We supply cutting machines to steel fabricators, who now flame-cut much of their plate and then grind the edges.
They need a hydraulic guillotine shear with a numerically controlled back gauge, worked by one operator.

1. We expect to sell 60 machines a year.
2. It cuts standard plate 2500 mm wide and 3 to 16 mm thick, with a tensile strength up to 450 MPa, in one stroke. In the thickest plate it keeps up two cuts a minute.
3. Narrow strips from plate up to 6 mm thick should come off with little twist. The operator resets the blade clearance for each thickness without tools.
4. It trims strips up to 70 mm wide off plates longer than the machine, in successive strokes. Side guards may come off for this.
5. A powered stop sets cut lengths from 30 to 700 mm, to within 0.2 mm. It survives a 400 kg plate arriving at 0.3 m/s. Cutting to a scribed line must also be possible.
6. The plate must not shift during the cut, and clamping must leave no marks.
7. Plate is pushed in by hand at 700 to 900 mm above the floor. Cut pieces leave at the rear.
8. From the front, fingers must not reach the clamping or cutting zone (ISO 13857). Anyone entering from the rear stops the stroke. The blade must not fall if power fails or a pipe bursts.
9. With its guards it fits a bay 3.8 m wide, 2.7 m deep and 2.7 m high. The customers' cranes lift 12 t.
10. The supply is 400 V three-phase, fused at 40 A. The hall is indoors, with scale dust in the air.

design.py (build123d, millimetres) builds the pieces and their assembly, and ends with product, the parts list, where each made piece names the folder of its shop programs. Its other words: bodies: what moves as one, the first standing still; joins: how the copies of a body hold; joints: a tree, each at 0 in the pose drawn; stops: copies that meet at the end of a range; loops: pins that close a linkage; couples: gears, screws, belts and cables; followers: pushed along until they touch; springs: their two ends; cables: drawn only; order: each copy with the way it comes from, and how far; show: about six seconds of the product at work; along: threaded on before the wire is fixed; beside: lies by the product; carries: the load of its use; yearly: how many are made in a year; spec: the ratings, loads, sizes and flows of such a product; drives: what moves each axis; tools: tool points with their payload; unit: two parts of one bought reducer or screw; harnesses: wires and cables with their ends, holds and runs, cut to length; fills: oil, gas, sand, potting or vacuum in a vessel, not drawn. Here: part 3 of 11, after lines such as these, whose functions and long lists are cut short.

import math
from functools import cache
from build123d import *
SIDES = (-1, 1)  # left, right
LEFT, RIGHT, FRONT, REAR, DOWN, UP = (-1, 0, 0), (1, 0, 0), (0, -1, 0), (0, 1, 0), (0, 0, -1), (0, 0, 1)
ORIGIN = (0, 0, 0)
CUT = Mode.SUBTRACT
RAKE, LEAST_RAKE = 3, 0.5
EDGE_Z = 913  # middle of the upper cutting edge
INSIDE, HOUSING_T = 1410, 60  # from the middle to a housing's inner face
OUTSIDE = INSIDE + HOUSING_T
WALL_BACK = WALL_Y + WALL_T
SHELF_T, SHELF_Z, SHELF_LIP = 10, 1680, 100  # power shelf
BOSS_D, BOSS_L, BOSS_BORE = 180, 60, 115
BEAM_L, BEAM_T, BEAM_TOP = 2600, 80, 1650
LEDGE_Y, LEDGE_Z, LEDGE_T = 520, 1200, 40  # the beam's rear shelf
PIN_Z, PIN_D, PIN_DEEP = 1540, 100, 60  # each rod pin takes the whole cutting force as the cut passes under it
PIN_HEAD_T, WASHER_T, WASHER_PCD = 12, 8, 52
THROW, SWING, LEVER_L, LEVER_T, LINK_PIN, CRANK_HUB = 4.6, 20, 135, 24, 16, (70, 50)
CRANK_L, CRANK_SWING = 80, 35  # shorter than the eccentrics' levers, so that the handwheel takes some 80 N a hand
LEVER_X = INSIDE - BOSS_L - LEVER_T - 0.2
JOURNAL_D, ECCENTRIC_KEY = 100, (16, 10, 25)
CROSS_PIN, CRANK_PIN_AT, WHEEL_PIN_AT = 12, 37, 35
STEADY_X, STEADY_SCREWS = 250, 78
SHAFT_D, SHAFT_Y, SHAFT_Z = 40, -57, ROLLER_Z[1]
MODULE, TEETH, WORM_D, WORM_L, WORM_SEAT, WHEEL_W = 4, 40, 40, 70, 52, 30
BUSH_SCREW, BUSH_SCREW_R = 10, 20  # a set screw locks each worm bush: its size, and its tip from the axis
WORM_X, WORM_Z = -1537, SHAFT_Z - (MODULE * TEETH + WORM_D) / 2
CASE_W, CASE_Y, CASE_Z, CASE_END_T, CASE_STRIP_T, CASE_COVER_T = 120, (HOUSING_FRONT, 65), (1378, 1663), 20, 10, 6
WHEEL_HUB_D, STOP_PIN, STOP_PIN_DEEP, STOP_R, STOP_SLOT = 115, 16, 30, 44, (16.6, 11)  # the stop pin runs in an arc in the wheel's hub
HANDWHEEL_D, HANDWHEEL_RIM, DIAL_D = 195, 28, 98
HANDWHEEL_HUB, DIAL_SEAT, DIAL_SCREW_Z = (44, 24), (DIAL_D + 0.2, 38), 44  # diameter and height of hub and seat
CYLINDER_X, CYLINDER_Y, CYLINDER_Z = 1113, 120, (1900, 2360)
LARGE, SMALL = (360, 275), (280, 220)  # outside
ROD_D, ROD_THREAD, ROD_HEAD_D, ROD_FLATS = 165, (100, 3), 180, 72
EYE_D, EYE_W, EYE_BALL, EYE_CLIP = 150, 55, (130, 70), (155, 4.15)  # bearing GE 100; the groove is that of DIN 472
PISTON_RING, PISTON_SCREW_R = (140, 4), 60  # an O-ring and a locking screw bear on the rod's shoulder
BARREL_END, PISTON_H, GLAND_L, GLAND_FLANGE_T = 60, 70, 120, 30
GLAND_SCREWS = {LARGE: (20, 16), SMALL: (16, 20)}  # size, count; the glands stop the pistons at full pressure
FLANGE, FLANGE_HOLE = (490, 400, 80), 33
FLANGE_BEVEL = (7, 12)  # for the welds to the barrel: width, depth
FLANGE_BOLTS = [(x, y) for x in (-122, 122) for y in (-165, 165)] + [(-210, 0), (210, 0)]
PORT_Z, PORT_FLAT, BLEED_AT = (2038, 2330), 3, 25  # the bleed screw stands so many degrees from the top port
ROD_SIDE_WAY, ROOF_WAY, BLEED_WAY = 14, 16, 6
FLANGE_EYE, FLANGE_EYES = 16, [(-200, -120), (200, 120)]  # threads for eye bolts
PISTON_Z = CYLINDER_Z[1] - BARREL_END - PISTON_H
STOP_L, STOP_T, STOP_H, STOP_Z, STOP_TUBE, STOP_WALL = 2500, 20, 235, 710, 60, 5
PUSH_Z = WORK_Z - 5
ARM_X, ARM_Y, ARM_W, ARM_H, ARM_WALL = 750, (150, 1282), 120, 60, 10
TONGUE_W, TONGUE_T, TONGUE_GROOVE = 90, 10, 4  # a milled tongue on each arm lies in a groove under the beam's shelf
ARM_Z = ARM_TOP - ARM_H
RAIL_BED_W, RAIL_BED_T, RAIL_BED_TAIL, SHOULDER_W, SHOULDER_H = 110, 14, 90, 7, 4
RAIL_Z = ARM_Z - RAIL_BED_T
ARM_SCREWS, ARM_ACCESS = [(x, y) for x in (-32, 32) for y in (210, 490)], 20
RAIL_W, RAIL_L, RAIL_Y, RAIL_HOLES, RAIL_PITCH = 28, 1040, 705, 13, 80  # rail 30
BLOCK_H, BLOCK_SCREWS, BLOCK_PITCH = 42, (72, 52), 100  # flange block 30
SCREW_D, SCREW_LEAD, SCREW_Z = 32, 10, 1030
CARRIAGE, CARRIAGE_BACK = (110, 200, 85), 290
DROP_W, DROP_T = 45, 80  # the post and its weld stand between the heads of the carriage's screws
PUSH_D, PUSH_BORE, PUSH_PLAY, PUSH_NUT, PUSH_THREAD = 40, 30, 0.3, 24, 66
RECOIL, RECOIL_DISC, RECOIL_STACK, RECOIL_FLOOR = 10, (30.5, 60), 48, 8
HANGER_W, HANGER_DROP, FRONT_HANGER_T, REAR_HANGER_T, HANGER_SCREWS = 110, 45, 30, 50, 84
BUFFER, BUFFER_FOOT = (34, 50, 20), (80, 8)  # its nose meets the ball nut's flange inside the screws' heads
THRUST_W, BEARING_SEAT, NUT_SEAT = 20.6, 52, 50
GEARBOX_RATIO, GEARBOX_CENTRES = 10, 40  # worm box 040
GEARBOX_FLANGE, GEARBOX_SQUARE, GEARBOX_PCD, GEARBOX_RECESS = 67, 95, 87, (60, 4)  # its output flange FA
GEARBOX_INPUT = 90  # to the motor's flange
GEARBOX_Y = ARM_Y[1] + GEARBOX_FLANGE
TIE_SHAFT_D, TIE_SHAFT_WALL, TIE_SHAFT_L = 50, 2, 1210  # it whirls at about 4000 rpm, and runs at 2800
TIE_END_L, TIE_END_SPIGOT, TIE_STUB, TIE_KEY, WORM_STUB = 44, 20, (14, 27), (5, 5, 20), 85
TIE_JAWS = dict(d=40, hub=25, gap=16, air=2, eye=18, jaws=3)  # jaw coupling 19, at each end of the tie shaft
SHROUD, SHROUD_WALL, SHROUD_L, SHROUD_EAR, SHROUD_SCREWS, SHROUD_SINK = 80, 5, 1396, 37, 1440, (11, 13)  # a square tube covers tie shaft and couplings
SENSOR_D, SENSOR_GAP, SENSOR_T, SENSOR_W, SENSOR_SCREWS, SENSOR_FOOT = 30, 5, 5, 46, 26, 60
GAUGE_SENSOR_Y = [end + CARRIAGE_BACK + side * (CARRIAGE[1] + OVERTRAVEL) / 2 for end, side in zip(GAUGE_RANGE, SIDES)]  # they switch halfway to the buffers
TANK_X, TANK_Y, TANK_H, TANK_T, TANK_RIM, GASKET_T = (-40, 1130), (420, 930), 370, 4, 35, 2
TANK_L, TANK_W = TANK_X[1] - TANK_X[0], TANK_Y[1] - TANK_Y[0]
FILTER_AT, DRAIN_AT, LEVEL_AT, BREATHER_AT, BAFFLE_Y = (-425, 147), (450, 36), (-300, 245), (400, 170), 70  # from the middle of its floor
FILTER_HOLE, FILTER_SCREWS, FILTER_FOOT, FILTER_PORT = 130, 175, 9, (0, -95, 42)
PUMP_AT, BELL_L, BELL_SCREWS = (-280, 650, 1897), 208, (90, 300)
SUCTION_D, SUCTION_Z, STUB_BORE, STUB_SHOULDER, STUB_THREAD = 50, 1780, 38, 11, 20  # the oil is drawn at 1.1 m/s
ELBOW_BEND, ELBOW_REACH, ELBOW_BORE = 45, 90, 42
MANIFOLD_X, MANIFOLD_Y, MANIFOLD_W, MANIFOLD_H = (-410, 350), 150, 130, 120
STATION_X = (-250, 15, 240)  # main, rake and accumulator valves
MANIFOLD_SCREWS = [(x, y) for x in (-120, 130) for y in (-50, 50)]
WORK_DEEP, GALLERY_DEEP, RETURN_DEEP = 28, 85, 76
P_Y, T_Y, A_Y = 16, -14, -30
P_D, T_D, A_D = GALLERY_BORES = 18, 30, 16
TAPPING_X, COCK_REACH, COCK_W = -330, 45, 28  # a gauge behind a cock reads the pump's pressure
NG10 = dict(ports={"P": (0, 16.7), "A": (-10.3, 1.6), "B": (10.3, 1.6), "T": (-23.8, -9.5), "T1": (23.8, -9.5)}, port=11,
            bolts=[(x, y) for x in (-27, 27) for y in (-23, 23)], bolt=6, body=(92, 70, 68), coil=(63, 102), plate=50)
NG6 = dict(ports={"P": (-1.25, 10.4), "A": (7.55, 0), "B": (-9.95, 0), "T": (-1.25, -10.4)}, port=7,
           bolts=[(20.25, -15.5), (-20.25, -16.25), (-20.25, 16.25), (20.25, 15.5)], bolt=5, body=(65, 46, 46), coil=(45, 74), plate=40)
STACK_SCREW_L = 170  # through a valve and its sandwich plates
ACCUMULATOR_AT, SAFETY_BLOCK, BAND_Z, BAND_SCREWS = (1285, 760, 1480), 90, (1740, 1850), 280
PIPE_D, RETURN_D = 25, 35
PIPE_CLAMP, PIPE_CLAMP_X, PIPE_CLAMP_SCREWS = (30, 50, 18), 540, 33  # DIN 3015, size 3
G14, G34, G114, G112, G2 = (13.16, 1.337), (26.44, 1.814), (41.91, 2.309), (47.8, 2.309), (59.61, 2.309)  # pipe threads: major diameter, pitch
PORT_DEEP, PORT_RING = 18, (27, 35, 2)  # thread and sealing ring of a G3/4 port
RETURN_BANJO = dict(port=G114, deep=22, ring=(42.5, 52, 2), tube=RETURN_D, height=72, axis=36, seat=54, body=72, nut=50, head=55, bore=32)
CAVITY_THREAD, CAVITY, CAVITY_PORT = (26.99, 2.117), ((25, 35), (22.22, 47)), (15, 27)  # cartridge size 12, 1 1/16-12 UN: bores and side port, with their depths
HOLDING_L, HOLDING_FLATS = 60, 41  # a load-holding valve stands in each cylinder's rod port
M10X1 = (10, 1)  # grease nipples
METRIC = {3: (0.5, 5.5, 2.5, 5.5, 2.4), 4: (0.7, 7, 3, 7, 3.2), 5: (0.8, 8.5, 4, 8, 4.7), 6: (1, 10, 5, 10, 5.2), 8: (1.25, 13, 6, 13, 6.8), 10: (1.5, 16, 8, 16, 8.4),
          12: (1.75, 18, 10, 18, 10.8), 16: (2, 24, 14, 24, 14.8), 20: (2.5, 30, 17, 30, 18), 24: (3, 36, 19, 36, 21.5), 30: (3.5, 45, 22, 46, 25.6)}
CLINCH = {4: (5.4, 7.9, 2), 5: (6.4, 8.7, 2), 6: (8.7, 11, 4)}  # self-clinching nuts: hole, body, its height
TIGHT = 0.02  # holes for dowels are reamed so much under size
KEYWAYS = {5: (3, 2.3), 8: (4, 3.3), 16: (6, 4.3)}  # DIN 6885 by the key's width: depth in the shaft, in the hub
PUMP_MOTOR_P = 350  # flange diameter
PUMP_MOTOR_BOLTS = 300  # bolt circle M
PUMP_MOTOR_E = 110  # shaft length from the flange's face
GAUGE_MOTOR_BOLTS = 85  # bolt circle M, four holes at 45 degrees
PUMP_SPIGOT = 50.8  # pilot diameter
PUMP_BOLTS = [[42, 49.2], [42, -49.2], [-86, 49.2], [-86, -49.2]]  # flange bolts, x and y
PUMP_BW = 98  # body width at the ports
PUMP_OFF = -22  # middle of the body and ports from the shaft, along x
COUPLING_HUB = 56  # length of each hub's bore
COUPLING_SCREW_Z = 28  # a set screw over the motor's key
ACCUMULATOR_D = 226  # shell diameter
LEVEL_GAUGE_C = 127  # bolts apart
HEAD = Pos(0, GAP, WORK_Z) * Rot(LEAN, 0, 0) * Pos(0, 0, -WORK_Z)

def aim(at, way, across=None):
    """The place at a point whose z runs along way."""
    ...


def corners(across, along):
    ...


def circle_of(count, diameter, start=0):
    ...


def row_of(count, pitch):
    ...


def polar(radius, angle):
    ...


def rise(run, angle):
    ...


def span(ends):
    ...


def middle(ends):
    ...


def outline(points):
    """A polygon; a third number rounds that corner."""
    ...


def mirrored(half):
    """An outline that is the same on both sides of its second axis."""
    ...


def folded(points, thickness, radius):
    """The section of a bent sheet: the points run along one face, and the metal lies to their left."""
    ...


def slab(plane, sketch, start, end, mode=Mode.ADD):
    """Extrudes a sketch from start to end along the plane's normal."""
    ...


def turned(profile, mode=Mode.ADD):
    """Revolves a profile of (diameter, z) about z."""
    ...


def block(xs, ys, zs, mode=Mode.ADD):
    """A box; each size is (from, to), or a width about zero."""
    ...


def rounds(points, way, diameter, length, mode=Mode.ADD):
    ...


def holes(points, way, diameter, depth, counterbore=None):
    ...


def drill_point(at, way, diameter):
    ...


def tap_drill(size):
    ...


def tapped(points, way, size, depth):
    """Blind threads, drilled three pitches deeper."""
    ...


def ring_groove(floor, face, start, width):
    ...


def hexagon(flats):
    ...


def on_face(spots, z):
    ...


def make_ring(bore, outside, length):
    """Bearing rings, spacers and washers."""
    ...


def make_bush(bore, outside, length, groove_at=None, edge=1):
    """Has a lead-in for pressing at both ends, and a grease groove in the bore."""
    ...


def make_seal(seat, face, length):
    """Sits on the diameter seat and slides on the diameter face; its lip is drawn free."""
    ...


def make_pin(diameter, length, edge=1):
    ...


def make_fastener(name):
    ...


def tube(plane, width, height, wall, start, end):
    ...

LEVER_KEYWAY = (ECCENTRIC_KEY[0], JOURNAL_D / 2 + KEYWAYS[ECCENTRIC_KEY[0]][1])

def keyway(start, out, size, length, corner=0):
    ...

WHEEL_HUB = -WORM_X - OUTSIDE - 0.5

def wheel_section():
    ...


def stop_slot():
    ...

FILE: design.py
def make_worm_wheel(toothed=True):
    """Helical teeth at the worm's lead angle; the hub points to the housing."""
    twist = math.degrees(WHEEL_W * (MODULE / WORM_D) / (MODULE * TEETH / 2))
    with BuildPart() as wheel:
        if toothed:
            add(Solid.extrude_linear_with_rotation(Pos(0, 0, -WHEEL_W / 2) * Rot(0, 0, -twist / 2) * wheel_section(), ORIGIN, (0, 0, WHEEL_W), twist))
        else:
            Cylinder(MODULE * (TEETH / 2 + 1), WHEEL_W)
        rounds([ORIGIN], UP, WHEEL_HUB_D, WHEEL_HUB)
        holes([(0, 0, WHEEL_HUB)], DOWN, SHAFT_D, WHEEL_HUB + WHEEL_W)
        holes([(-WHEEL_HUB_D / 2, 0, WHEEL_PIN_AT)], RIGHT, CROSS_PIN - TIGHT, WHEEL_HUB_D)
        slab(Plane.XY, stop_slot(), WHEEL_HUB - STOP_SLOT[1], WHEEL_HUB, CUT)
    return wheel.part


def make_worm_bush():
    """Its bore closes by 0.03 when it is pressed in; a set screw in its side takes the worm's thrust."""
    with BuildPart() as bush:
        add(make_bush(25.04, WORM_SEAT + 0.05, CASE_END_T, edge=0.5))
        holes([(-BUSH_SCREW_R, 0, CASE_END_T / 2)], LEFT, BUSH_SCREW, WORM_SEAT / 2)
    return bush.part


def make_shaft_bush():
    """Its bore closes by 0.05 when it is pressed in."""
    return make_bush(SHAFT_D + 0.08, SHAFT_D + 10.05, HOUSING_T)


def make_eccentric_bush():
    """Grease from the boss runs round it and through to the bore, which closes by 0.06 when it is pressed in."""
    length = HOUSING_T + BOSS_L - PIN_HEAD_T
    way = length - BOSS_L / 2
    with BuildPart() as bush:
        add(make_bush(JOURNAL_D + 0.08, BOSS_BORE + 0.06, length, way))
        ring_groove(BOSS_BORE - 3, BOSS_BORE + 1, way - 4, 8)
        holes([(BOSS_BORE / 2, 0, way)], LEFT, 4, 10)
    return bush.part


def make_shaft_steady():
    """Carries the middle of the cross shaft on the back of the wall; its origin is on the axis."""
    wall, half = WALL_BACK - SHAFT_Y, STEADY_SCREWS / 2 + 21
    with BuildPart() as steady:
        slab(Plane.XY, outline([(wall, half), (35, half, 10), (35, -half, 10), (wall, -half)]), 0, HOUSING_T)
        holes([ORIGIN], UP, SHAFT_D + 10, HOUSING_T)
        holes([(35, y, HOUSING_T / 2) for y in row_of(2, STEADY_SCREWS)], LEFT, 13.5, 35 - wall, (20, 35))
    return steady.part


def make_cross_shaft():
    start = -OUTSIDE - CASE_W + 0.5
    with BuildPart() as shaft:
        with Locations((0, 0, start)):
            add(make_pin(SHAFT_D - 0.06, OUTSIDE - start))
        holes([(-SHAFT_D / 2, 0, z) for z in (WORM_X + WHEEL_PIN_AT, *row_of(2, 2 * (LEVER_X + CRANK_PIN_AT)))], RIGHT, CROSS_PIN - TIGHT, SHAFT_D)
        holes([(0, 0, OUTSIDE)], DOWN, tap_drill(M10X1), HOUSING_T / 2 + 5, (M10X1[0], 8))  # grease for the right bush
        holes([(-SHAFT_D / 2, 0, OUTSIDE - HOUSING_T / 2)], RIGHT, 4, SHAFT_D / 2)
    return shaft.part


def lever_arm(hub, length):
    slant = math.degrees(math.acos((hub / 2 - 16) / length))
    (x0, y0), (x1, y1) = polar(hub / 2, slant), polar(16, slant)
    with BuildSketch() as arm:
        Circle(hub / 2)
        with Locations((length, 0)):
            Circle(16)
        Polygon((x0, -y0), (length + x1, -y1), (length + x1, y1), (x0, y0), align=None)
        with Locations((length, 0)):
            Circle(LINK_PIN / 2, mode=CUT)
    return arm.sketch


def make_crank_lever():
    hub, length = CRANK_HUB
    with BuildPart() as lever:
        slab(Plane.XY, lever_arm(hub, CRANK_L), 0, LEVER_T)
        rounds([ORIGIN], UP, hub, length)
        holes([ORIGIN], UP, SHAFT_D, length)
        holes([(0, -hub / 2, CRANK_PIN_AT)], REAR, CROSS_PIN - TIGHT, hub)
    return lever.part


def make_eccentric_lever():
    """Keyed on the eccentric; its set screw bears on the key and keeps all three from shifting."""
    with BuildPart() as lever:
        slab(Plane.XY, lever_arm(140, LEVER_L), 0, LEVER_T)
        holes([ORIGIN], UP, JOURNAL_D, LEVER_T)
        block((0, -LEVER_KEYWAY[1]), LEVER_KEYWAY[0], (0, LEVER_T), CUT)
        holes([(-70, 0, LEVER_T / 2)], RIGHT, 10, 30)
    return lever.part


def make_link_eye():
    with BuildPart() as eye:
        slab(Plane.XY, outline([(-16, -16, 15), (70, -16), (70, 16), (-16, 16, 15)]), -12.5, 12.5)
        holes([(0, 0, -12.5)], UP, 12, 25)
        tapped([(70, 0, 0)], LEFT, 16, 40)
    return eye.part


def make_link_screw():
    """Shoulder screw 16 x 25, M12."""
    with BuildPart() as screw:
        turned([(0, -43), (12, -43), (12, -25), (15.95, -25), (15.95, 0), (24, 0), (24, 11), (0, 11)])
        slab(Plane.XY, hexagon(8), 5, 11, CUT)
    return screw.part


def make_handwheel():
    """Dished, with a seat for the dial and a handle folded into the rim."""
    rim = HANDWHEEL_D - HANDWHEEL_RIM
    with BuildPart() as wheel:
        turned([(34, HANDWHEEL_HUB[1]), HANDWHEEL_HUB, (DIAL_D + 16, 32), (rim + 6, 58), (rim - 12, 66), (DIAL_D + 10, 50), (DIAL_SEAT[0], 50), DIAL_SEAT, (34, DIAL_SEAT[1])])
        with Locations((0, 0, 64)):
            Torus(rim / 2, HANDWHEEL_RIM / 2)
        rounds([(*polar(rim / 2 - 4, -42), 64)], UP, 20, 20)
        holes([(0, 0, DIAL_SCREW_Z)], FRONT, 5, rim / 2)
    return wheel.part


def make_handwheel_hub():
    """The steel insert that the wheel is moulded on."""
    diameter, length = HANDWHEEL_HUB
    with BuildPart() as hub:
        turned([(20, 0), (diameter, 0), HANDWHEEL_HUB, (34, length), (34, DIAL_SEAT[1]), (20, DIAL_SEAT[1])])
        holes([(-diameter / 2, 0, length / 2)], RIGHT, 6, diameter)
    return hub.part


def make_gap_dial():
    with BuildPart() as dial:
        turned([(0, 0), (DIAL_D, 0), (DIAL_D, 30), (DIAL_D - 6, 30), (DIAL_D - 6, 26), (0, 26)])
        with BuildSketch(Plane.XY.offset(26)):
            with PolarLocations(DIAL_D / 2 - 9, 24):
                Rectangle(8, 1)
        extrude(amount=-0.4, mode=CUT)
    return dial.part


def make_dial_hands():
    with BuildPart() as hands:
        with BuildSketch():
            Circle(5)
            for angle, length in ((38, 38), (95, 27)):
                Polygon((0, -2), (length, -0.6), (length, 0.6), (0, 2), align=None, rotation=angle)
        extrude(amount=2)
    return hands.part


# ======== Cylinders

PISTON_GROOVES = {"strip": (27, 15, 1.5), "seal": (50, 12, 10)}  # from the underside, width, depth
GLAND_GROOVES = {"wiper": (-26, 8, 5), "strip": (5, 40, 1.5), "seal": (80, 16, 10)}
GLAND_RING_Z, GLAND_CORD, GLAND_RING_W, BACK_UP_T = 100, 5, 6.8, 1.5  # the oil presses the O-ring down on a back-up ring
BACK_UP_Z = GLAND_RING_Z - GLAND_CORD / 2 - BACK_UP_T
PORT_FLATS = [(z - CYLINDER_Z[0] - below, z - CYLINDER_Z[0] + 30) for z, below in zip(PORT_Z, (26, 30))]
ROD_SHOULDER, ROD_FLATS_END = PISTON_Z - PIN_Z, BEAM_TOP - PIN_Z + 25


def gland_circle(size):
    return circle_of(GLAND_SCREWS[size][1], middle(size) - 2, 15)


def make_barrel(size):
    """Closed at the top. Both ports lie on flats at the rear; the bleed screw's way ends in the roof."""
    outside, bore = size
    height, flat = span(CYLINDER_Z), outside / 2 - PORT_FLAT
    low, high = (z - CYLINDER_Z[0] for z in PORT_Z)
    ceiling = height - BARREL_END
    with BuildPart() as barrel:
        turned([(bore + 5, 0), (outside, 0), (outside, height - 5), (outside - 10, height), (0, height), (0, ceiling + 5), (bore - 60, ceiling + 5), (bore - 60, ceiling),
                (bore, ceiling), (bore, 8)])
        for ends in PORT_FLATS:
            block(100, (flat, outside), ends, CUT)
        tapped([(0, flat, low), (0, flat, high)], FRONT, G34, PORT_DEEP)
        holes([(0, flat, low)], FRONT, ROD_SIDE_WAY, flat - bore / 2 + 2)
        holes([(0, flat, high)], FRONT, 18, flat - 40)
        holes([(0, 55, ceiling)], UP, ROOF_WAY, high - ceiling)
        with Locations(Rot(0, 0, BLEED_AT)):
            holes([(0, outside / 2, high)], FRONT, 20, PORT_FLAT)
            holes([(0, flat, high)], FRONT, tap_drill(M10X1), flat - bore / 2 + 50, (M10X1[0], 12))
            holes([(0, bore / 2 - 40, ceiling)], UP, BLEED_WAY, high - ceiling)
        tapped(on_face(gland_circle(size), 0), UP, GLAND_SCREWS[size][0], 34)
    return barrel.part


def make_bleed_screw():
    """DIN 908 plug, M10 x 1."""
    with BuildPart() as plug:
        turned([(0, -8), (M10X1[0], -8), (M10X1[0], 0), (14, 0), (14, 3), (0, 3)])
        slab(Plane.XY, hexagon(5), -2, 3, CUT)
    return plug.part


def make_cylinder_flange(size):
    """Both welds to the barrel lie in bevels and are dressed flush, clear of the seat below and of the bolts' heads above."""
    bore, (width, depth) = size[0] + 0.2, FLANGE_BEVEL
    end = [(bore, depth), (bore + 2 * width, 0), (0, 0)]
    with BuildPart() as flange:
        with BuildSketch():
            RectangleRounded(*FLANGE[:2], 60)
        extrude(amount=FLANGE[2])
        turned(end + [(d, FLANGE[2] - z) for d, z in end[::-1]], CUT)
        holes(on_face(FLANGE_BOLTS, 0), UP, FLANGE_HOLE, FLANGE[2])
        tapped(on_face(FLANGE_EYES, FLANGE[2]), DOWN, FLANGE_EYE, 30)
    return flange.part


def make_piston(size):
    """Relieved at its lower edge, where the oil leaves at the end of the stroke."""
    bore, (ring, cord) = size[1], PISTON_RING
    with BuildPart() as piston:
        turned([(ROD_THREAD[0], 0), (bore - 14, 0), (bore - 14, 20), (bore - 0.2, 22), (bore - 0.2, PISTON_H - 2), (bore - 4, PISTON_H), (ROD_THREAD[0], PISTON_H)])
        for z, width, depth in PISTON_GROOVES.values():
            ring_groove(bore - 2 * depth, bore, z, width)
        ring_groove(ring + cord - 6, ring + cord + 6, 0, 0.8 * cord)
        holes([(0, PISTON_SCREW_R, PISTON_H)], DOWN, 10, PISTON_H, (11, PISTON_H - 25))
        holes(on_face(circle_of(2, 140), PISTON_H), DOWN, 12, 15)  # for a pin spanner
    return piston.part


def make_piston_ring(size, kind):
    _, width, depth = PISTON_GROOVES[kind]
    return (make_seal if kind == "seal" else make_ring)(size[1] - 2 * depth, size[1], width)


def make_gland(size):
    outside, bore = size
    with BuildPart() as gland:
        turned([(ROD_D + 0.2, -GLAND_FLANGE_T), (outside - 4, -GLAND_FLANGE_T), (outside - 4, 0), (bore - 0.1, 0), (bore - 0.1, GLAND_L - 4), (bore - 3, GLAND_L), (ROD_D + 0.2, GLAND_L)])
        for z, width, depth in GLAND_GROOVES.values():
            holes([(0, 0, z)], UP, ROD_D + 2 * depth, width)
        ring_groove(bore - 8, bore, BACK_UP_Z, BACK_UP_T + GLAND_RING_W)
        holes(on_face(gland_circle(size), 0), DOWN, GLAND_SCREWS[size][0] + 1.5, GLAND_FLANGE_T)
    return gland.part


def make_gland_ring(kind):
    _, width, depth = GLAND_GROOVES[kind]
    return make_seal(ROD_D + 2 * depth, ROD_D, width) if kind == "seal" else make_ring(ROD_D, ROD_D + 2 * depth, width)


def make_piston_rod(milled=True):
    """Its origin is the middle of the eye."""
    radius, stud, tip = ROD_HEAD_D / 2, ROD_THREAD[0], ROD_SHOULDER + PISTON_H - 2
    with BuildPart() as rod:
        turned([(0, -radius - 5), (ROD_HEAD_D - 70, -radius - 5), (ROD_HEAD_D, 30 - radius), (ROD_HEAD_D, radius - 20), (ROD_D, radius), (ROD_D, ROD_SHOULDER - 8),
                (ROD_D - 5, ROD_SHOULDER), (stud, ROD_SHOULDER), (stud, tip - 3), (stud - 6, tip), (0, tip)])
        ring_groove(stud - 5, stud, ROD_SHOULDER, 8)  # the thread's relief
        if milled:
            for side in SIDES:
                block(ROD_HEAD_D + 2, (side * ROD_FLATS / 2, side * ROD_D), (-ROD_D, ROD_FLATS_END), CUT)
            holes([(0, ROD_FLATS / 2, 0)], FRONT, EYE_D - 8, ROD_FLATS, (EYE_D - 0.05, (ROD_FLATS + EYE_W) / 2))
            holes([(0, EYE_W / 2, 0)], REAR, *EYE_CLIP)
    return rod.part


def make_eye_clip():
    with BuildPart() as clip:
        with BuildSketch():
            Circle(EYE_CLIP[0] / 2)
            Circle(EYE_D / 2 - 7, mode=CUT)
            Rectangle(24, EYE_D, align=(Align.CENTER, Align.MIN), mode=CUT)
            with Locations(*[polar(EYE_D / 2 - 3.5, 90 + side * 17) for side in SIDES]):
                Circle(1.75, mode=CUT)
        extrude(amount=4)
    return clip.part


# ======== Back gauge

NUT_SCREWS = [polar(65 / 2, angle) for angle in (0, 45, 135, 180, 225, 315)]  # ball nut 32
GEARBOX_SCREWS = circle_of(4, GEARBOX_PCD, 45)
SPACER_L = REAR_HANGER_T - 10 - THRUST_W + GEARBOX_RECESS[1]
TIE_KEY_AT = (0, TIE_STUB[0] / 2 - KEYWAYS[TIE_KEY[0]][0], TIE_END_L - TIE_JAWS["hub"] / 2)
TIE_KEY_TOP = TIE_KEY_AT[1] + TIE_KEY[1]
CARRIAGE_TOP = RAIL_Z - BLOCK_H - SCREW_Z
CARRIAGE_BOTTOM = CARRIAGE_TOP - CARRIAGE[2]
THREAD_Y = (ARM_Y[0] + FRONT_HANGER_T, ARM_Y[1] - REAR_HANGER_T + 10)  # from shoulder to shoulder
HANGER_SCREW_Y = (ARM_Y[0] + 15, ARM_Y[1] - REAR_HANGER_T + 15)
TIE_SCREW_X = [side * (ARM_X - WORM_STUB - TIE_JAWS["gap"] / 2) + x for side in SIDES for x in row_of(2, TIE_JAWS["hub"] + TIE_JAWS["gap"])]


def arm_holes(start, depth):
    """They are drilled through rail bed and tube together: the threads of rail and hangers, and the way in for the arm's own screws."""
    holes([(x, y - ARM_Y[0], start) for x, y in ARM_SCREWS], UP, ARM_ACCESS, depth)
    holes([(0, RAIL_Y + y - ARM_Y[0], start) for y in row_of(RAIL_HOLES, RAIL_PITCH)], UP, 8, depth)
    holes([(x, y - ARM_Y[0], start) for x in row_of(2, HANGER_SCREWS) for y in HANGER_SCREW_Y], UP, 10, depth + 6)

def make_gauge_arm():
    """Its origin is on the underside, at the front end."""
    with BuildPart() as arm:
        tube(Plane((0, 0, ARM_H / 2), RIGHT, REAR), ARM_W, ARM_H, ARM_WALL, 0, span(ARM_Y))
        holes([(x, y - ARM_Y[0], ARM_H) for x, y in ARM_SCREWS], DOWN, 13.5, ARM_WALL)
        arm_holes(0, ARM_WALL)
        holes([(ARM_W / 2, y - ARM_Y[0] + v, ARM_H / 2) for y in GAUGE_SENSOR_Y for v in row_of(2, SENSOR_SCREWS)], LEFT, 6, ARM_WALL)
    return arm.part


def make_arm_tongue():
    """Is welded onto the arm, and milled true to the rail bed."""
    with BuildPart() as tongue:
        block(TONGUE_W - 0.06, (0, LEDGE_Y - ARM_Y[0]), (0, TONGUE_T))
        holes([(x, y - ARM_Y[0], 0) for x, y in ARM_SCREWS], UP, 13.5, TONGUE_T)
    return tongue.part


def make_rail_bed():
    """Is welded under the arm and milled: rail bed 30 with a shoulder along the rail, and one that backs the rear hanger. Its tail carries the shaft guard."""
    length, low = span(ARM_Y), -RAIL_BED_T - SHOULDER_H
    with BuildPart() as bed:
        block(RAIL_BED_W, (0, length), (-RAIL_BED_T, 0))
        block((RAIL_W / 2, RAIL_W / 2 + SHOULDER_W), tuple(RAIL_Y - ARM_Y[0] + y for y in row_of(2, RAIL_L)), (low, 0))
        block(RAIL_BED_W, (length, length + RAIL_BED_TAIL), (low, 0))
        arm_holes(-RAIL_BED_T, RAIL_BED_T)
        holes([(x, GEARBOX_Y - ARM_Y[0], 0) for x in row_of(2, 2 * ARM_X - SHROUD_SCREWS)], DOWN, 5.5, -low, SHROUD_SINK)
    return bed.part


SENSOR_DROP = ARM_Z + ARM_H / 2 - SCREW_Z


def make_sensor_plate():
    """Hangs on the arm's side, where the carriage ends its travel."""
    with BuildPart() as plate:
        block(SENSOR_W, (-24, SENSOR_DROP + 12), (0, SENSOR_T))
        holes([ORIGIN], UP, SENSOR_D, SENSOR_T)
        holes([(x, SENSOR_DROP, 0) for x in row_of(2, SENSOR_SCREWS)], UP, 6.6, SENSOR_T)
    return plate.part


def make_arm_cap():
    with BuildPart() as cap:
        with BuildSketch():
            RectangleRounded(ARM_W - 8, ARM_H - 8, 14)
        extrude(amount=4)
    return cap.part


def make_hanger(thickness):
    """Hangs under the arm; its origin is on the screw's axis, in the front face."""
    top = RAIL_Z - SCREW_Z
    with BuildPart() as hanger:
        block(HANGER_W, (0, thickness), (-HANGER_DROP, top))
        holes([(x, 15, -HANGER_DROP) for x in row_of(2, HANGER_SCREWS)], UP, 11, HANGER_DROP + top, (18, HANGER_DROP + top - 108))
    return hanger.part


def make_front_hanger():
    with BuildPart() as hanger:
        add(make_hanger(FRONT_HANGER_T))
        holes([(0, FRONT_HANGER_T, 0)], FRONT, 40, FRONT_HANGER_T, (BEARING_SEAT - TIGHT, 17))  # housing seat 6205
    return hanger.part


def make_rear_hanger():
    with BuildPart() as hanger:
        add(make_hanger(REAR_HANGER_T))
        holes([(0, REAR_HANGER_T, 0)], FRONT, 42, REAR_HANGER_T, (BEARING_SEAT, REAR_HANGER_T - 10))
        tapped([(x, REAR_HANGER_T, z) for x, z in GEARBOX_SCREWS], FRONT, 8, 15)
    return hanger.part


def rail_section(play=0):
    half = [(14 + play, 0), (14 + play, 7), (10.25 + play, 11), (10.25 + play, 15 - play), (14 + play, 19 - play), (14 + play, 23 + play), (11 + play, 26 + play)]
    return outline(half + [(-x, z) for x, z in half[::-1]])


def make_gauge_rail():
    with BuildPart() as rail:
        slab(Plane.XZ, rail_section(), -RAIL_L / 2, RAIL_L / 2)
        holes([(0, y, 26) for y in row_of(RAIL_HOLES, RAIL_PITCH)], DOWN, 9, 26, (14, 12))
    return rail.part


def make_bearing_spacer():
    """Clamps the thrust bearing; its collar centres the gearbox's flange on the bearing's seat."""
    (recess, depth), seat = GEARBOX_RECESS, BEARING_SEAT - 0.04
    with BuildPart() as spacer:
        turned([(44, 0), (recess - 1, 0), (recess - 0.04, 0.5), (recess - 0.04, depth - 0.3), (seat, depth - 0.3), (seat, SPACER_L - 1), (seat - 2, SPACER_L), (44, SPACER_L)])
    return spacer.part


def make_rail_block():
    with BuildPart() as runner:
        block(60, 97.4, (6, BLOCK_H - 1))
        block(90, 70, (BLOCK_H - 16, BLOCK_H))
        slab(Plane.XZ, rail_section(0.05), -50, 50, CUT)
        holes(on_face(corners(*BLOCK_SCREWS), BLOCK_H), DOWN, 10, 16)
    return runner.part


def make_carriage():
    width, length, height = CARRIAGE
    with BuildPart() as carriage:
        block(width, length, (CARRIAGE_BOTTOM, CARRIAGE_TOP))
        holes([(0, length / 2, 0)], FRONT, SCREW_D + 4, length, (NUT_SEAT, 80))
        tapped([(x, length / 2, z) for x, z in NUT_SCREWS], FRONT, 8, 16)
        holes([(u, y + v, CARRIAGE_TOP) for y in row_of(2, BLOCK_PITCH) for u, v in corners(*BLOCK_SCREWS)], DOWN, 11, height)
    return carriage.part


def make_drop_post():
    with BuildPart() as post:
        block(DROP_W, DROP_T, (-35, SCREW_Z + CARRIAGE_BOTTOM - PUSH_Z))
        holes([(0, -DROP_T / 2, 0)], REAR, PUSH_NUT + 1, DROP_T, (PUSH_BORE, DROP_T - RECOIL_FLOOR))
    return post.part


def make_stop_bar():
    """Its top edge follows the rake, so that it runs in under the upper blade."""
    half, height = STOP_L / 2, EDGE_Z - STOP_Z - 12
    with BuildPart() as bar:
        slab(Plane.XZ, outline([(-half, 0), (half, 0), (half, STOP_H), (rise(STOP_H - height, 90 - RAKE), STOP_H), (-half, height - rise(half, RAKE))]), -STOP_T, 0)
    return bar.part


def make_stop_tube():
    with BuildPart() as back:
        tube(Plane.YZ, STOP_TUBE, STOP_TUBE, STOP_WALL, 20 - STOP_L / 2, STOP_L / 2 - 20)
    return back.part


PUSH_SHOULDER = CARRIAGE_BACK - STOP_T - STOP_TUBE - DROP_T / 2 - RECOIL_STACK
PUSH_SHANK = RECOIL_STACK + DROP_T - RECOIL_FLOOR - RECOIL


def make_push_rod():
    """Its greased shank slides in the drop post. The springs hold it against two locked nuts, which set the stop bar parallel to the blade."""
    shank, step = PUSH_BORE - PUSH_PLAY, PUSH_SHOULDER + PUSH_SHANK
    end = step + PUSH_THREAD
    with BuildPart() as rod:
        turned([(0, 0), (PUSH_D, 0), (PUSH_D, PUSH_SHOULDER), (shank, PUSH_SHOULDER), (shank, step - 0.5), (shank - 1, step), (PUSH_NUT, step),
                (PUSH_NUT, end - 2), (PUSH_NUT - 4, end), (0, end)])
    return rod.part


def make_ball_screw():
    """From the shoulder at the fixed bearing; the keyed end points to +z."""
    length, end = span(THREAD_Y) + 2, GEARBOX_Y - THREAD_Y[1] + 39
    with BuildPart() as screw:
        turned([(0, -length - 18), (25, -length - 18), (25, -length), (SCREW_D, -length), (SCREW_D, 0), (25, 0), (25, 32), (18, 32), (18, end), (0, end)])
        block(6, (0, 11.5), (end - 70, end - 8))
    return screw.part


def make_ball_nut():
    with BuildPart() as nut:
        turned([(SCREW_D + 0.1, -78), (49.98, -78), (49.98, 0), (80, 0), (80, 12), (SCREW_D + 0.1, 12)])
        block(80, 62, 160, Mode.INTERSECT)
        holes(on_face(NUT_SCREWS, 0), UP, 9, 12)
    return nut.part


def make_gauge_buffer():
    (bore, nose, length), (foot, step) = BUFFER, BUFFER_FOOT
    with BuildPart() as buffer:
        turned([(bore, 0), (foot, 0), (foot, step), (nose, step), (nose, length), (bore, length)])
    return buffer.part


def make_bearing_nut():
    """KM nut 5."""
    with BuildPart() as nut:
        add(make_ring(25, 38, 7))
        with PolarLocations(19, 4):
            Box(4, 5, 14, mode=CUT)
    return nut.part


def make_gearbox(side):
    """Worm box 040 with an output flange. The left one takes the motor (IEC 71 B14), the right one the encoder."""
    with BuildPart() as case:
        slab(Plane.XZ, outline([(-50, -50, 8), (50, -50, 8), (50, 71.5, 8), (-50, 71.5, 8)]), -35.5, 35.5)
        rounds([(0, 39, 0)], FRONT, 60, 39 + GEARBOX_FLANGE)
        slab(Plane.XZ, mirrored([(GEARBOX_SQUARE / 2, z, 16) for z in row_of(2, GEARBOX_SQUARE)]), GEARBOX_FLANGE - 7, GEARBOX_FLANGE)
        holes([(0, -GEARBOX_FLANGE, 0)], REAR, *GEARBOX_RECESS)
        holes([(x, -GEARBOX_FLANGE, z) for x, z in GEARBOX_SCREWS], REAR, 9, 7)
        if side < 0:
            rounds([(0, 0, GEARBOX_CENTRES)], LEFT, 56, GEARBOX_INPUT)
            rounds([(-GEARBOX_INPUT, 0, GEARBOX_CENTRES)], RIGHT, 105, 10)
            holes([(-GEARBOX_INPUT, 0, GEARBOX_CENTRES)], RIGHT, 70, 3)
            holes([(-GEARBOX_INPUT, y, GEARBOX_CENTRES + z) for y, z in circle_of(4, GAUGE_MOTOR_BOLTS, 45)], RIGHT, 6.6, 10)
        else:
            rounds([(0, 0, GEARBOX_CENTRES)], RIGHT, 56, 70)
            holes([(70, y, GEARBOX_CENTRES) for y in row_of(2, 46)], LEFT, 4, 10)
        holes([(0, 39, 0)], FRONT, 30.1, 39 + GEARBOX_FLANGE)
        holes([(0, 10.1, 0)], FRONT, 57, 20.2)  # the wheel's room
        holes([(-GEARBOX_INPUT, 0, GEARBOX_CENTRES)], RIGHT, 25.1, 2 * GEARBOX_INPUT)
    return case.part


def make_gearbox_sleeve():
    with BuildPart() as sleeve:
        turned([(18, 0), (30, 0), (30, 29), (54, 29), (54, 49), (30, 49), (30, 78), (18, 78)])
        block(6, (0, 11.8), (0, 78), CUT)
    return sleeve.part


def make_gearbox_worm(side):
    """The keyed stub at +z drives the tie shaft."""
    with BuildPart() as worm:
        turned([(0, -70), (25, -70), (25, 50), (TIE_STUB[0], 50), (TIE_STUB[0], WORM_STUB), (0, WORM_STUB)])
        if side < 0:
            rounds([ORIGIN], DOWN, 25, GEARBOX_INPUT - 4)
            holes([(0, 0, -GEARBOX_INPUT)], UP, 14, 31)
            block(5, (0, 9.3), (-GEARBOX_INPUT, 31 - GEARBOX_INPUT), CUT)
        else:
            rounds([(0, 0, -70)], DOWN, 10, 25)
        with Locations((0, 0, WORM_STUB - TIE_JAWS["hub"] / 2)):
            block(TIE_KEY[0], (0, TIE_KEY_TOP), TIE_KEY[2])
    return worm.part


def make_tie_shaft():
    with BuildPart() as shaft:
        Cylinder(TIE_SHAFT_D / 2, TIE_SHAFT_L)
        Cylinder(TIE_SHAFT_D / 2 - TIE_SHAFT_WALL, TIE_SHAFT_L, mode=CUT)
    return shaft.part


def make_shaft_guard():
    """Runs from gearbox to gearbox; its top wall goes on as two ears, at z = 0. A hex key reaches the couplings' screws through small holes."""
    end = SHROUD_L / 2 + SHROUD_EAR
    with BuildPart() as guard:
        tube(Plane((0, 0, -SHROUD / 2), REAR, RIGHT), SHROUD, SHROUD, SHROUD_WALL, -end, end)
        for side in SIDES:
            block((side * SHROUD_L / 2, side * end), SHROUD, (-SHROUD, -SHROUD_WALL), CUT)
        holes([(x, 0, 0) for x in row_of(2, SHROUD_SCREWS)], DOWN, 5, SHROUD_WALL)
        holes([(x, 0, 0) for x in TIE_SCREW_X], DOWN, 7, SHROUD)
    return guard.part


def make_tie_end():
    """Is welded into the tube, which ends at z = 0; its stub is keyed in a coupling."""
    spigot, (stub, length), run = TIE_SHAFT_D - 2 * TIE_SHAFT_WALL - 0.1, TIE_STUB, TIE_KEY[2] - TIE_KEY[0]
    with BuildPart() as end:
        turned([(0, -TIE_END_SPIGOT), (spigot - 2, -TIE_END_SPIGOT), (spigot, 1 - TIE_END_SPIGOT), (spigot, 0), (TIE_SHAFT_D, 0), (TIE_SHAFT_D, 8), (25, TIE_END_L - length),
                (stub - 0.02, TIE_END_L - length, 1), (stub - 0.02, TIE_END_L - 1), (stub - 2, TIE_END_L), (0, TIE_END_L)])
        keyway(Vector(TIE_KEY_AT) - (0, 0, run / 2), REAR, TIE_KEY, run)
    return end.part


def make_tie_hub():
    """Two of them face each other in a coupling."""
    with BuildPart() as hub:
        add(make_jaw_hub(TIE_JAWS))
        holes([ORIGIN], UP, TIE_STUB[0], TIE_JAWS["hub"])
        block(TIE_KEY[0], (0, TIE_STUB[0] / 2 + KEYWAYS[TIE_KEY[0]][1]), (0, TIE_JAWS["hub"]), CUT)
        holes([(0, 0, TIE_JAWS["hub"] / 2)], REAR, 5, TIE_JAWS["d"] / 2)
    return hub.part


def make_encoder():
    with BuildPart() as encoder:
        add(make_pin(38, 38, 1.5))
        block(56, 14, (0, 2))
        holes([ORIGIN], UP, 10.1, 26)
        holes([(x, 0, 0) for x in row_of(2, 46)], UP, 4.5, 2)
    return encoder.part


# ======== Power unit
# The pump idles through the main valve's open centre. To cut, its oil goes to the hold-downs; once they press with 8 kN each, a sequence valve lets it onto the
# large piston, whose rod side feeds the small one. The heaviest cut takes 185 bar: the motor gives 1.1 times its rating for 10 s, and 12 kW rms over the cycle.
# The oil under the small piston fills the accumulator, which lifts the beam and holds it up with three and a half times its weight; some 100 l/min then
# come back on top of the pump's 72. Pilot checks shut in both that oil and the oil that sets the rake, and each has its own relief valve.
# A hand valve empties the accumulator to the tank. Should that be done, or a pipe burst, the valves in the rod ports hold the beam, whose weight makes 15 bar at most.

SUCTION_Y = PUMP_AT[1] - PUMP_OFF
SUCTION_AT = (SUCTION_Y - middle(TANK_Y), SUCTION_Z - SHELF_Z)
LID_SCREWS = [(x, side * (TANK_W / 2 - 22)) for side in SIDES for x in row_of(5, 275)]
WORK_PORT_X = [STATION_X[0] - 5] + [x + 13 for x in STATION_X[1:]]
CAVITY_AT, CUTTING_PORT = (MANIFOLD_X[0], A_Y, -WORK_DEEP), (MANIFOLD_X[0] + CAVITY_PORT[1], MANIFOLD_W / 2, -WORK_DEEP)
RETURN_PORT = (MANIFOLD_X[1], T_Y, -RETURN_DEEP)


def make_tank_shell():
    half = TANK_W / 2
    with BuildPart() as shell:
        slab(Plane.YZ, folded([(TANK_RIM - half, TANK_H), (-half, TANK_H), (-half, 0), (half, 0), (half, TANK_H), (half - TANK_RIM, TANK_H)], TANK_T, 5), -TANK_L / 2, TANK_L / 2)
        holes(on_face(LID_SCREWS, TANK_H), DOWN, CLINCH[6][0], TANK_T)
        holes([(LEVEL_AT[0], half, LEVEL_AT[1] + z) for z in row_of(2, LEVEL_GAUGE_C)], FRONT, 12.5, TANK_T)
        holes([(DRAIN_AT[0], half, DRAIN_AT[1])], FRONT, 30, TANK_T)
    return shell.part


def make_tank_end(ported):
    half = TANK_W / 2 - TANK_T
    end = [(half, TANK_T, 5), (half, TANK_H - TANK_T, 5), (TANK_W / 2 - TANK_RIM, TANK_H - TANK_T), (TANK_W / 2 - TANK_RIM, TANK_H)]
    with BuildPart() as plate:
        slab(Plane.YZ, mirrored(end), -TANK_T / 2, TANK_T / 2)
        if ported:
            holes([(-TANK_T / 2, *SUCTION_AT)], RIGHT, SUCTION_D + 0.4, TANK_T)
    return plate.part


def make_tank_baffle():
    """Runs along the tank, so that returning oil goes round it to the strainer."""
    with BuildPart() as baffle:
        block((0, 0.75 * TANK_L), TANK_T, (0, TANK_H - 40))
    return baffle.part


def make_tank_lid():
    with BuildPart() as lid:
        block(TANK_L, TANK_W - 10, (0, TANK_T))
        holes(on_face(LID_SCREWS, 0), UP, 6.6, TANK_T)
        holes([(*BREATHER_AT, 0)], UP, 30, TANK_T)
        holes([(*FILTER_AT, 0)], UP, FILTER_HOLE, TANK_T)
        holes([(FILTER_AT[0] + x, FILTER_AT[1], 0) for x in row_of(2, FILTER_SCREWS)], UP, 11, TANK_T)
    return lid.part


def make_lid_gasket():
    with BuildPart() as gasket:
        with BuildSketch():
            Rectangle(TANK_L, TANK_W - 10)
            RectangleRounded(TANK_L - 24, TANK_W - 2 * TANK_RIM, 8, mode=CUT)
        extrude(amount=GASKET_T)
        holes(on_face(LID_SCREWS, 0), UP, 6.6, GASKET_T)
    return gasket.part


def make_return_filter():
    """The head stands on the lid; the bowl's outlet ends under the oil."""
    with BuildPart() as body:
        with BuildSketch():
            Circle(71)
            SlotCenterToCenter(FILTER_SCREWS, 25)
        extrude(amount=FILTER_FOOT)
        turned([(44, -245), (54, -245), (54, -220), (124, -220), (124, 0), (130, 0), (130, 74), (114, 74), (114, 85), (0, 85), (0, 66), (44, 66)])
        rounds([FILTER_PORT], REAR, 56, 45)
        holes([FILTER_PORT], REAR, 36, -FILTER_PORT[1], (G114[0], RETURN_BANJO["deep"]))
        holes([(x, 0, 0) for x in row_of(2, FILTER_SCREWS)], UP, 10.5, FILTER_FOOT)
    return body.part


def make_tank_boss():
    return make_ring(G34[0], 50, 20)


def make_suction_stub():
    with BuildPart() as stub:
        turned([(STUB_BORE, -50), (SUCTION_D - 3, -50), (SUCTION_D, -46), (SUCTION_D, STUB_SHOULDER), (G112[0], STUB_SHOULDER), (G112[0], STUB_SHOULDER + STUB_THREAD),
                (STUB_BORE, STUB_SHOULDER + STUB_THREAD)])
    return stub.part


def make_strainer():
    with BuildPart() as strainer:
        turned([(G112[0], 0), (68, 0), (68, 20), (100, 20), (100, 225), (0, 225), (0, 223), (96, 223), (96, 22), (G112[0], 22)])
    return strainer.part


def make_breather():
    with BuildPart() as breather:
        turned([(18, -12), (G34[0], -12), (G34[0], 0), (40, 0), (40, 12), (76, 12), (76, 44, 8), (0, 44), (0, 40), (18, 40)])
    return breather.part


def make_drain_plug():
    with BuildPart() as plug:
        slab(Plane.XY, hexagon(32), 0, 12)
        rounds([ORIGIN], DOWN, G34[0], 16)
    return plug.part


def make_suction_elbow():
    drop = PUMP_AT[2] - PUMP_BW / 2 - SUCTION_Z
    with BuildPart() as elbow:
        with BuildLine() as path:
            FilletPolyline((0, 0, -14), (0, 0, -drop), (ELBOW_REACH, 0, -drop), radius=ELBOW_BEND)
        with BuildSketch(Plane.XY.offset(-14)):
            Circle(SUCTION_D / 2)
            Circle(ELBOW_BORE / 2, mode=CUT)
        sweep(path=path.wire())
        slab(Plane.XY, hexagon(55), -14, 0)
        rounds([ORIGIN], UP, G114[0], 16)
        turned([(0, 16), (34, 16), (34, 0), (ELBOW_BORE - 2, -14), (0, -14)], CUT)
    return elbow.part


def make_hose_clip():
    with BuildPart() as clip:
        add(make_ring(SUCTION_D + 10, SUCTION_D + 12, 12))
        block(24, (SUCTION_D / 2 + 5.5, SUCTION_D / 2 + 16), (0, 12))
    return clip.part


def make_bell_housing():
    """IEC 160 B5 bell with its foot; z runs from the motor's flange to the pump's, y is up."""
    height = PUMP_AT[2] - SHELF_Z
    with BuildPart() as bell:
        turned([(250, 0), (350, 0), (350, 22), (266, 22), (230, BELL_L), (PUMP_SPIGOT, BELL_L), (PUMP_SPIGOT, BELL_L - 13), (216, BELL_L - 13), (250, 22)])
        block(340, (-height, -140), (0, 22))
        block(340, (-height, 20 - height), (0, 150))
        holes(on_face(circle_of(4, PUMP_MOTOR_BOLTS, 45), 0), UP, 16, 22)
        holes([(-x, y, BELL_L) for x, y in PUMP_BOLTS], DOWN, 10, 13)
        holes([(v, -height, 85 + u) for u, v in corners(*BELL_SCREWS)], REAR, 13.5, 20)
        holes([(0, 0, PUMP_MOTOR_E - COUPLING_HUB + COUPLING_SCREW_Z)], REAR, 10, PUMP_MOTOR_P / 2)  # for the coupling's set screw
    return bell.part


def make_manifold():
    """A bar with one NG10 and two NG6 subplates. P enters at the left end and T leaves at the right; B is blind. The origin is in the top face.

    The main valve's A goes straight to the hold-downs' port in front, and through the sequence valve in the left end to the cylinder's port behind.
    """
    left, right = MANIFOLD_X
    front, rear = -MANIFOLD_W / 2, MANIFOLD_W / 2
    with BuildPart() as manifold:
        block(MANIFOLD_X, MANIFOLD_W, (-MANIFOLD_H, 0))
        for x, face in zip(STATION_X, (NG10, NG6, NG6)):
            for name, (u, v) in face["ports"].items():
                holes([(x + u, v, 0)], DOWN, face["port"], {"A": WORK_DEEP + 10, "B": 10, "P": GALLERY_DEEP + 2}.get(name, RETURN_DEEP))
            tapped([(x + u, v, 0) for u, v in face["bolts"]], DOWN, face["bolt"], 13)
        for at, way, bore, depth in (((left, P_Y, -GALLERY_DEEP), RIGHT, P_D, STATION_X[2] - left + 10), (CUTTING_PORT, FRONT, CAVITY_PORT[0], rear - A_Y),
                                     ((WORK_PORT_X[0], front, -WORK_DEEP), REAR, 18, rear + 3), ((WORK_PORT_X[1], front, -WORK_DEEP), REAR, 14, MANIFOLD_W),
                                     ((WORK_PORT_X[1], rear, -WORK_DEEP), FRONT, 14, 10), ((WORK_PORT_X[2], rear, -WORK_DEEP), FRONT, 14, rear + 4)):
            holes([at], way, bore, depth)
            tapped([at], way, G34, PORT_DEEP)
        holes([RETURN_PORT], LEFT, T_D, right - STATION_X[0] + 33)
        tapped([RETURN_PORT], LEFT, G114, RETURN_BANJO["deep"])
        for bore, depth in (*CAVITY, (A_D, WORK_PORT_X[0] - left)):
            holes([CAVITY_AT], RIGHT, bore, depth)
        tapped([CAVITY_AT], RIGHT, CAVITY_THREAD, 17)
        drill_point(Vector(CAVITY_AT) + (CAVITY[0][1], 0, 0), RIGHT, CAVITY[0][0])  # leads the cartridge's nose into its seat
        drill_point((WORK_PORT_X[0], 3, -WORK_DEEP), REAR, 18)
        holes([(TAPPING_X, front, -GALLERY_DEEP)], REAR, 8, P_Y - front)
        tapped([(TAPPING_X, front, -GALLERY_DEEP)], REAR, G14, 15)
        holes(on_face(MANIFOLD_SCREWS, 0), DOWN, 11, MANIFOLD_H, (18, 11))
    return manifold.part


def make_sequence_valve():
    """The oil enters at the nose and leaves at the waist; it is drawn open."""
    (_, waist), (nose, depth) = CAVITY
    with BuildPart() as valve:
        turned([(0, 1 - depth), (nose - 0.04, 1 - depth), (nose - 0.04, -waist), (20, -waist), (20, -15), (CAVITY_THREAD[0], -15), (CAVITY_THREAD[0], 0), (28, 0), (28, 45),
                (10, 45), (10, 60), (0, 60)])
        slab(Plane.XY, hexagon(32), 0, 8)
        holes([(0, 0, -depth)], UP, 14, depth - 19)
        holes([(-nose / 2, 0, -CAVITY_PORT[1])], RIGHT, 12, nose)
    return valve.part


def make_holding_valve():
    """Male into the cylinder, with its own soft seal, and female for a banjo; it is drawn open."""
    with BuildPart() as valve:
        slab(Plane.XY, hexagon(HOLDING_FLATS), 0, HOLDING_L)
        rounds([ORIGIN], DOWN, G34[0], 16)
        holes([(0, 0, HOLDING_L)], DOWN, ROD_SIDE_WAY, HOLDING_L + 16, (G34[0], PORT_DEEP))
    return valve.part


def make_sandwich_valve(face, adjuster=0):
    """adjuster: the diameter of its screw or hand knob."""
    length, width, _ = face["body"]
    with BuildPart() as valve:
        block(length + 20, width, (0, face["plate"]))
        if adjuster:
            rounds([(0, 0, face["plate"] / 2)], LEFT, 28, length / 2 + 45)
            rounds([(-length / 2 - 45, 0, face["plate"] / 2)], LEFT, adjuster, 20)
        holes(on_face(face["ports"].values(), 0), UP, face["port"], face["plate"])
        holes(on_face(face["bolts"], 0), UP, face["bolt"] + 0.5, face["plate"])
    return valve.part


def make_valve(face):
    length, width, height = face["body"]
    with BuildPart() as valve:
        block(length, width, (0, height))
        chamfer(valve.edges().filter_by(Axis.X).group_by(Axis.Z)[-1], 2)
        holes(on_face(face["ports"].values(), 0), UP, face["port"], 10)
        holes(on_face(face["bolts"], height), DOWN, face["bolt"] + 0.5, height, (METRIC[face["bolt"]][1] + 1, 7))
    return valve.part


def make_solenoid(face):
    diameter, length = face["coil"]
    with BuildPart() as solenoid:
        turned([(0, 0), (diameter, 0), (diameter, length - 18), (0.6 * diameter, length - 18), (0.6 * diameter, length), (0, length)])
        block(28, (0, diameter / 2 + 36), (8, 36))  # coil plug A
    return solenoid.part


def make_stack_screw(face):
    return make_fastener(f"ISO4762 M{face['bolt']}x{STACK_SCREW_L}")


def make_safety_block():
    with BuildPart() as safety:
        block(SAFETY_BLOCK, SAFETY_BLOCK, (-SAFETY_BLOCK, 0))
        rounds([ORIGIN], UP, G2[0], 20)
        holes([(0, 0, -SAFETY_BLOCK)], UP, 18, SAFETY_BLOCK + 20, (G34[0], 18))
        holes([(-SAFETY_BLOCK / 2, 0, -SAFETY_BLOCK / 2)], RIGHT, 16, SAFETY_BLOCK / 2, (G34[0], 18))
        holes([(0, SAFETY_BLOCK / 2, -SAFETY_BLOCK / 2)], FRONT, 5, SAFETY_BLOCK / 2, (G14[0], 14))
    return safety.part


def make_pressure_gauge():
    with BuildPart() as gauge:
        turned([(0, -12), (G14[0], -12), (G14[0], 0), (18, 0), (18, 14), (63, 14), (63, 40), (68, 40), (68, 46), (60, 46), (60, 44), (0, 44)])
    return gauge.part


def make_gauge_cock():
    """Its stem is screwed in along z; the gauge's port looks along y, and the knob lies opposite the stem."""
    end = COCK_REACH + COCK_W / 2
    with BuildPart() as cock:
        turned([(0, -12), (G14[0], -12), (G14[0], 0), (19, 0), (19, end), (8, end), (8, end + 10), (32, end + 10), (32, end + 24, 4), (0, end + 24)])
        slab(Plane.XY, hexagon(22), 2, 10)
        block(COCK_W, COCK_W, (end - COCK_W, end))
        holes([(0, 0, -12)], UP, 5, COCK_REACH + 12)
        holes([(0, COCK_W / 2, COCK_REACH)], FRONT, G14[0], 17)
    return cock.part


def make_accumulator_band():
    wall = INSIDE - ACCUMULATOR_AT[0]
    with BuildPart() as band:
        Cylinder(ACCUMULATOR_D / 2 + 4, 30)
        block((wall - 4, wall), BAND_SCREWS + 30, 30)
        block((wall - 30, wall), 110, 30)
        Cylinder(ACCUMULATOR_D / 2, 30, mode=CUT)
        holes([(wall, y, 0) for y in row_of(2, BAND_SCREWS)], LEFT, 11, 4)
    return band.part


def make_banjo(size):
    """Banjo coupling with cutting ring and nut; the tube leaves along +x."""
    ring, tube_d, axis, seat = size["ring"][2], size["tube"], size["axis"], size["seat"]
    with BuildPart() as banjo:
        with Locations((0, 0, ring)):
            add(make_pin(size["body"], size["height"] - 2 * ring, 3))
        rounds([(0, 0, axis)], RIGHT, tube_d + 9, seat + 4)
        slab(Plane((0, 0, axis), REAR, RIGHT), hexagon(size["nut"]), seat + 2, seat + 24)
        holes([ORIGIN], UP, size["port"][0] + 0.2, size["height"])
        with Locations((0, 0, axis)):
            Cylinder(size["body"] / 2 - 6, tube_d - 3, mode=CUT)
        holes([(seat + 24, 0, axis)], LEFT, tube_d - 7, seat + 24, (tube_d, 24))
    return banjo.part


def make_banjo_bolt(size):
    shank, length, cross = size["port"][0], size["height"] + size["deep"] - 3, size["height"] - size["axis"]
    with BuildPart() as bolt:
        slab(Plane.XY, hexagon(size["head"]), 0, 14)
        rounds([ORIGIN], DOWN, shank, length)
        holes([(0, 0, -length)], UP, size["bore"], length - cross + size["bore"] / 2 + 1.5)
        holes([(-shank, 0, -cross)], RIGHT, size["bore"] - 4, 2 * shank)
    return bolt.part


PIPE_POST_H = MANIFOLD_H - WORK_DEEP - PIPE_CLAMP[2]


def make_pipe_post():
    with BuildPart() as post:
        block(*PIPE_CLAMP[:2], (0, PIPE_POST_H))
        tapped([(0, y, PIPE_POST_H) for y in row_of(2, PIPE_CLAMP_SCREWS)], DOWN, 6, 14)
    return post.part


def make_pipe_clamp():
    """One half; its origin is on the pipe's axis."""
    with BuildPart() as clamp:
        block(*PIPE_CLAMP[:2], (0.3, PIPE_CLAMP[2]))
        holes([(-PIPE_CLAMP[0] / 2, 0, 0)], RIGHT, PIPE_D, PIPE_CLAMP[0])
        holes([(0, y, 0) for y in row_of(2, PIPE_CLAMP_SCREWS)], UP, 6.6, PIPE_CLAMP[2])
    return clamp.part


def cylinder_port(side, level):
    return HEAD * aim((side * CYLINDER_X, CYLINDER_Y + (LARGE if side < 0 else SMALL)[0] / 2 - PORT_FLAT, PORT_Z[level]), REAR)
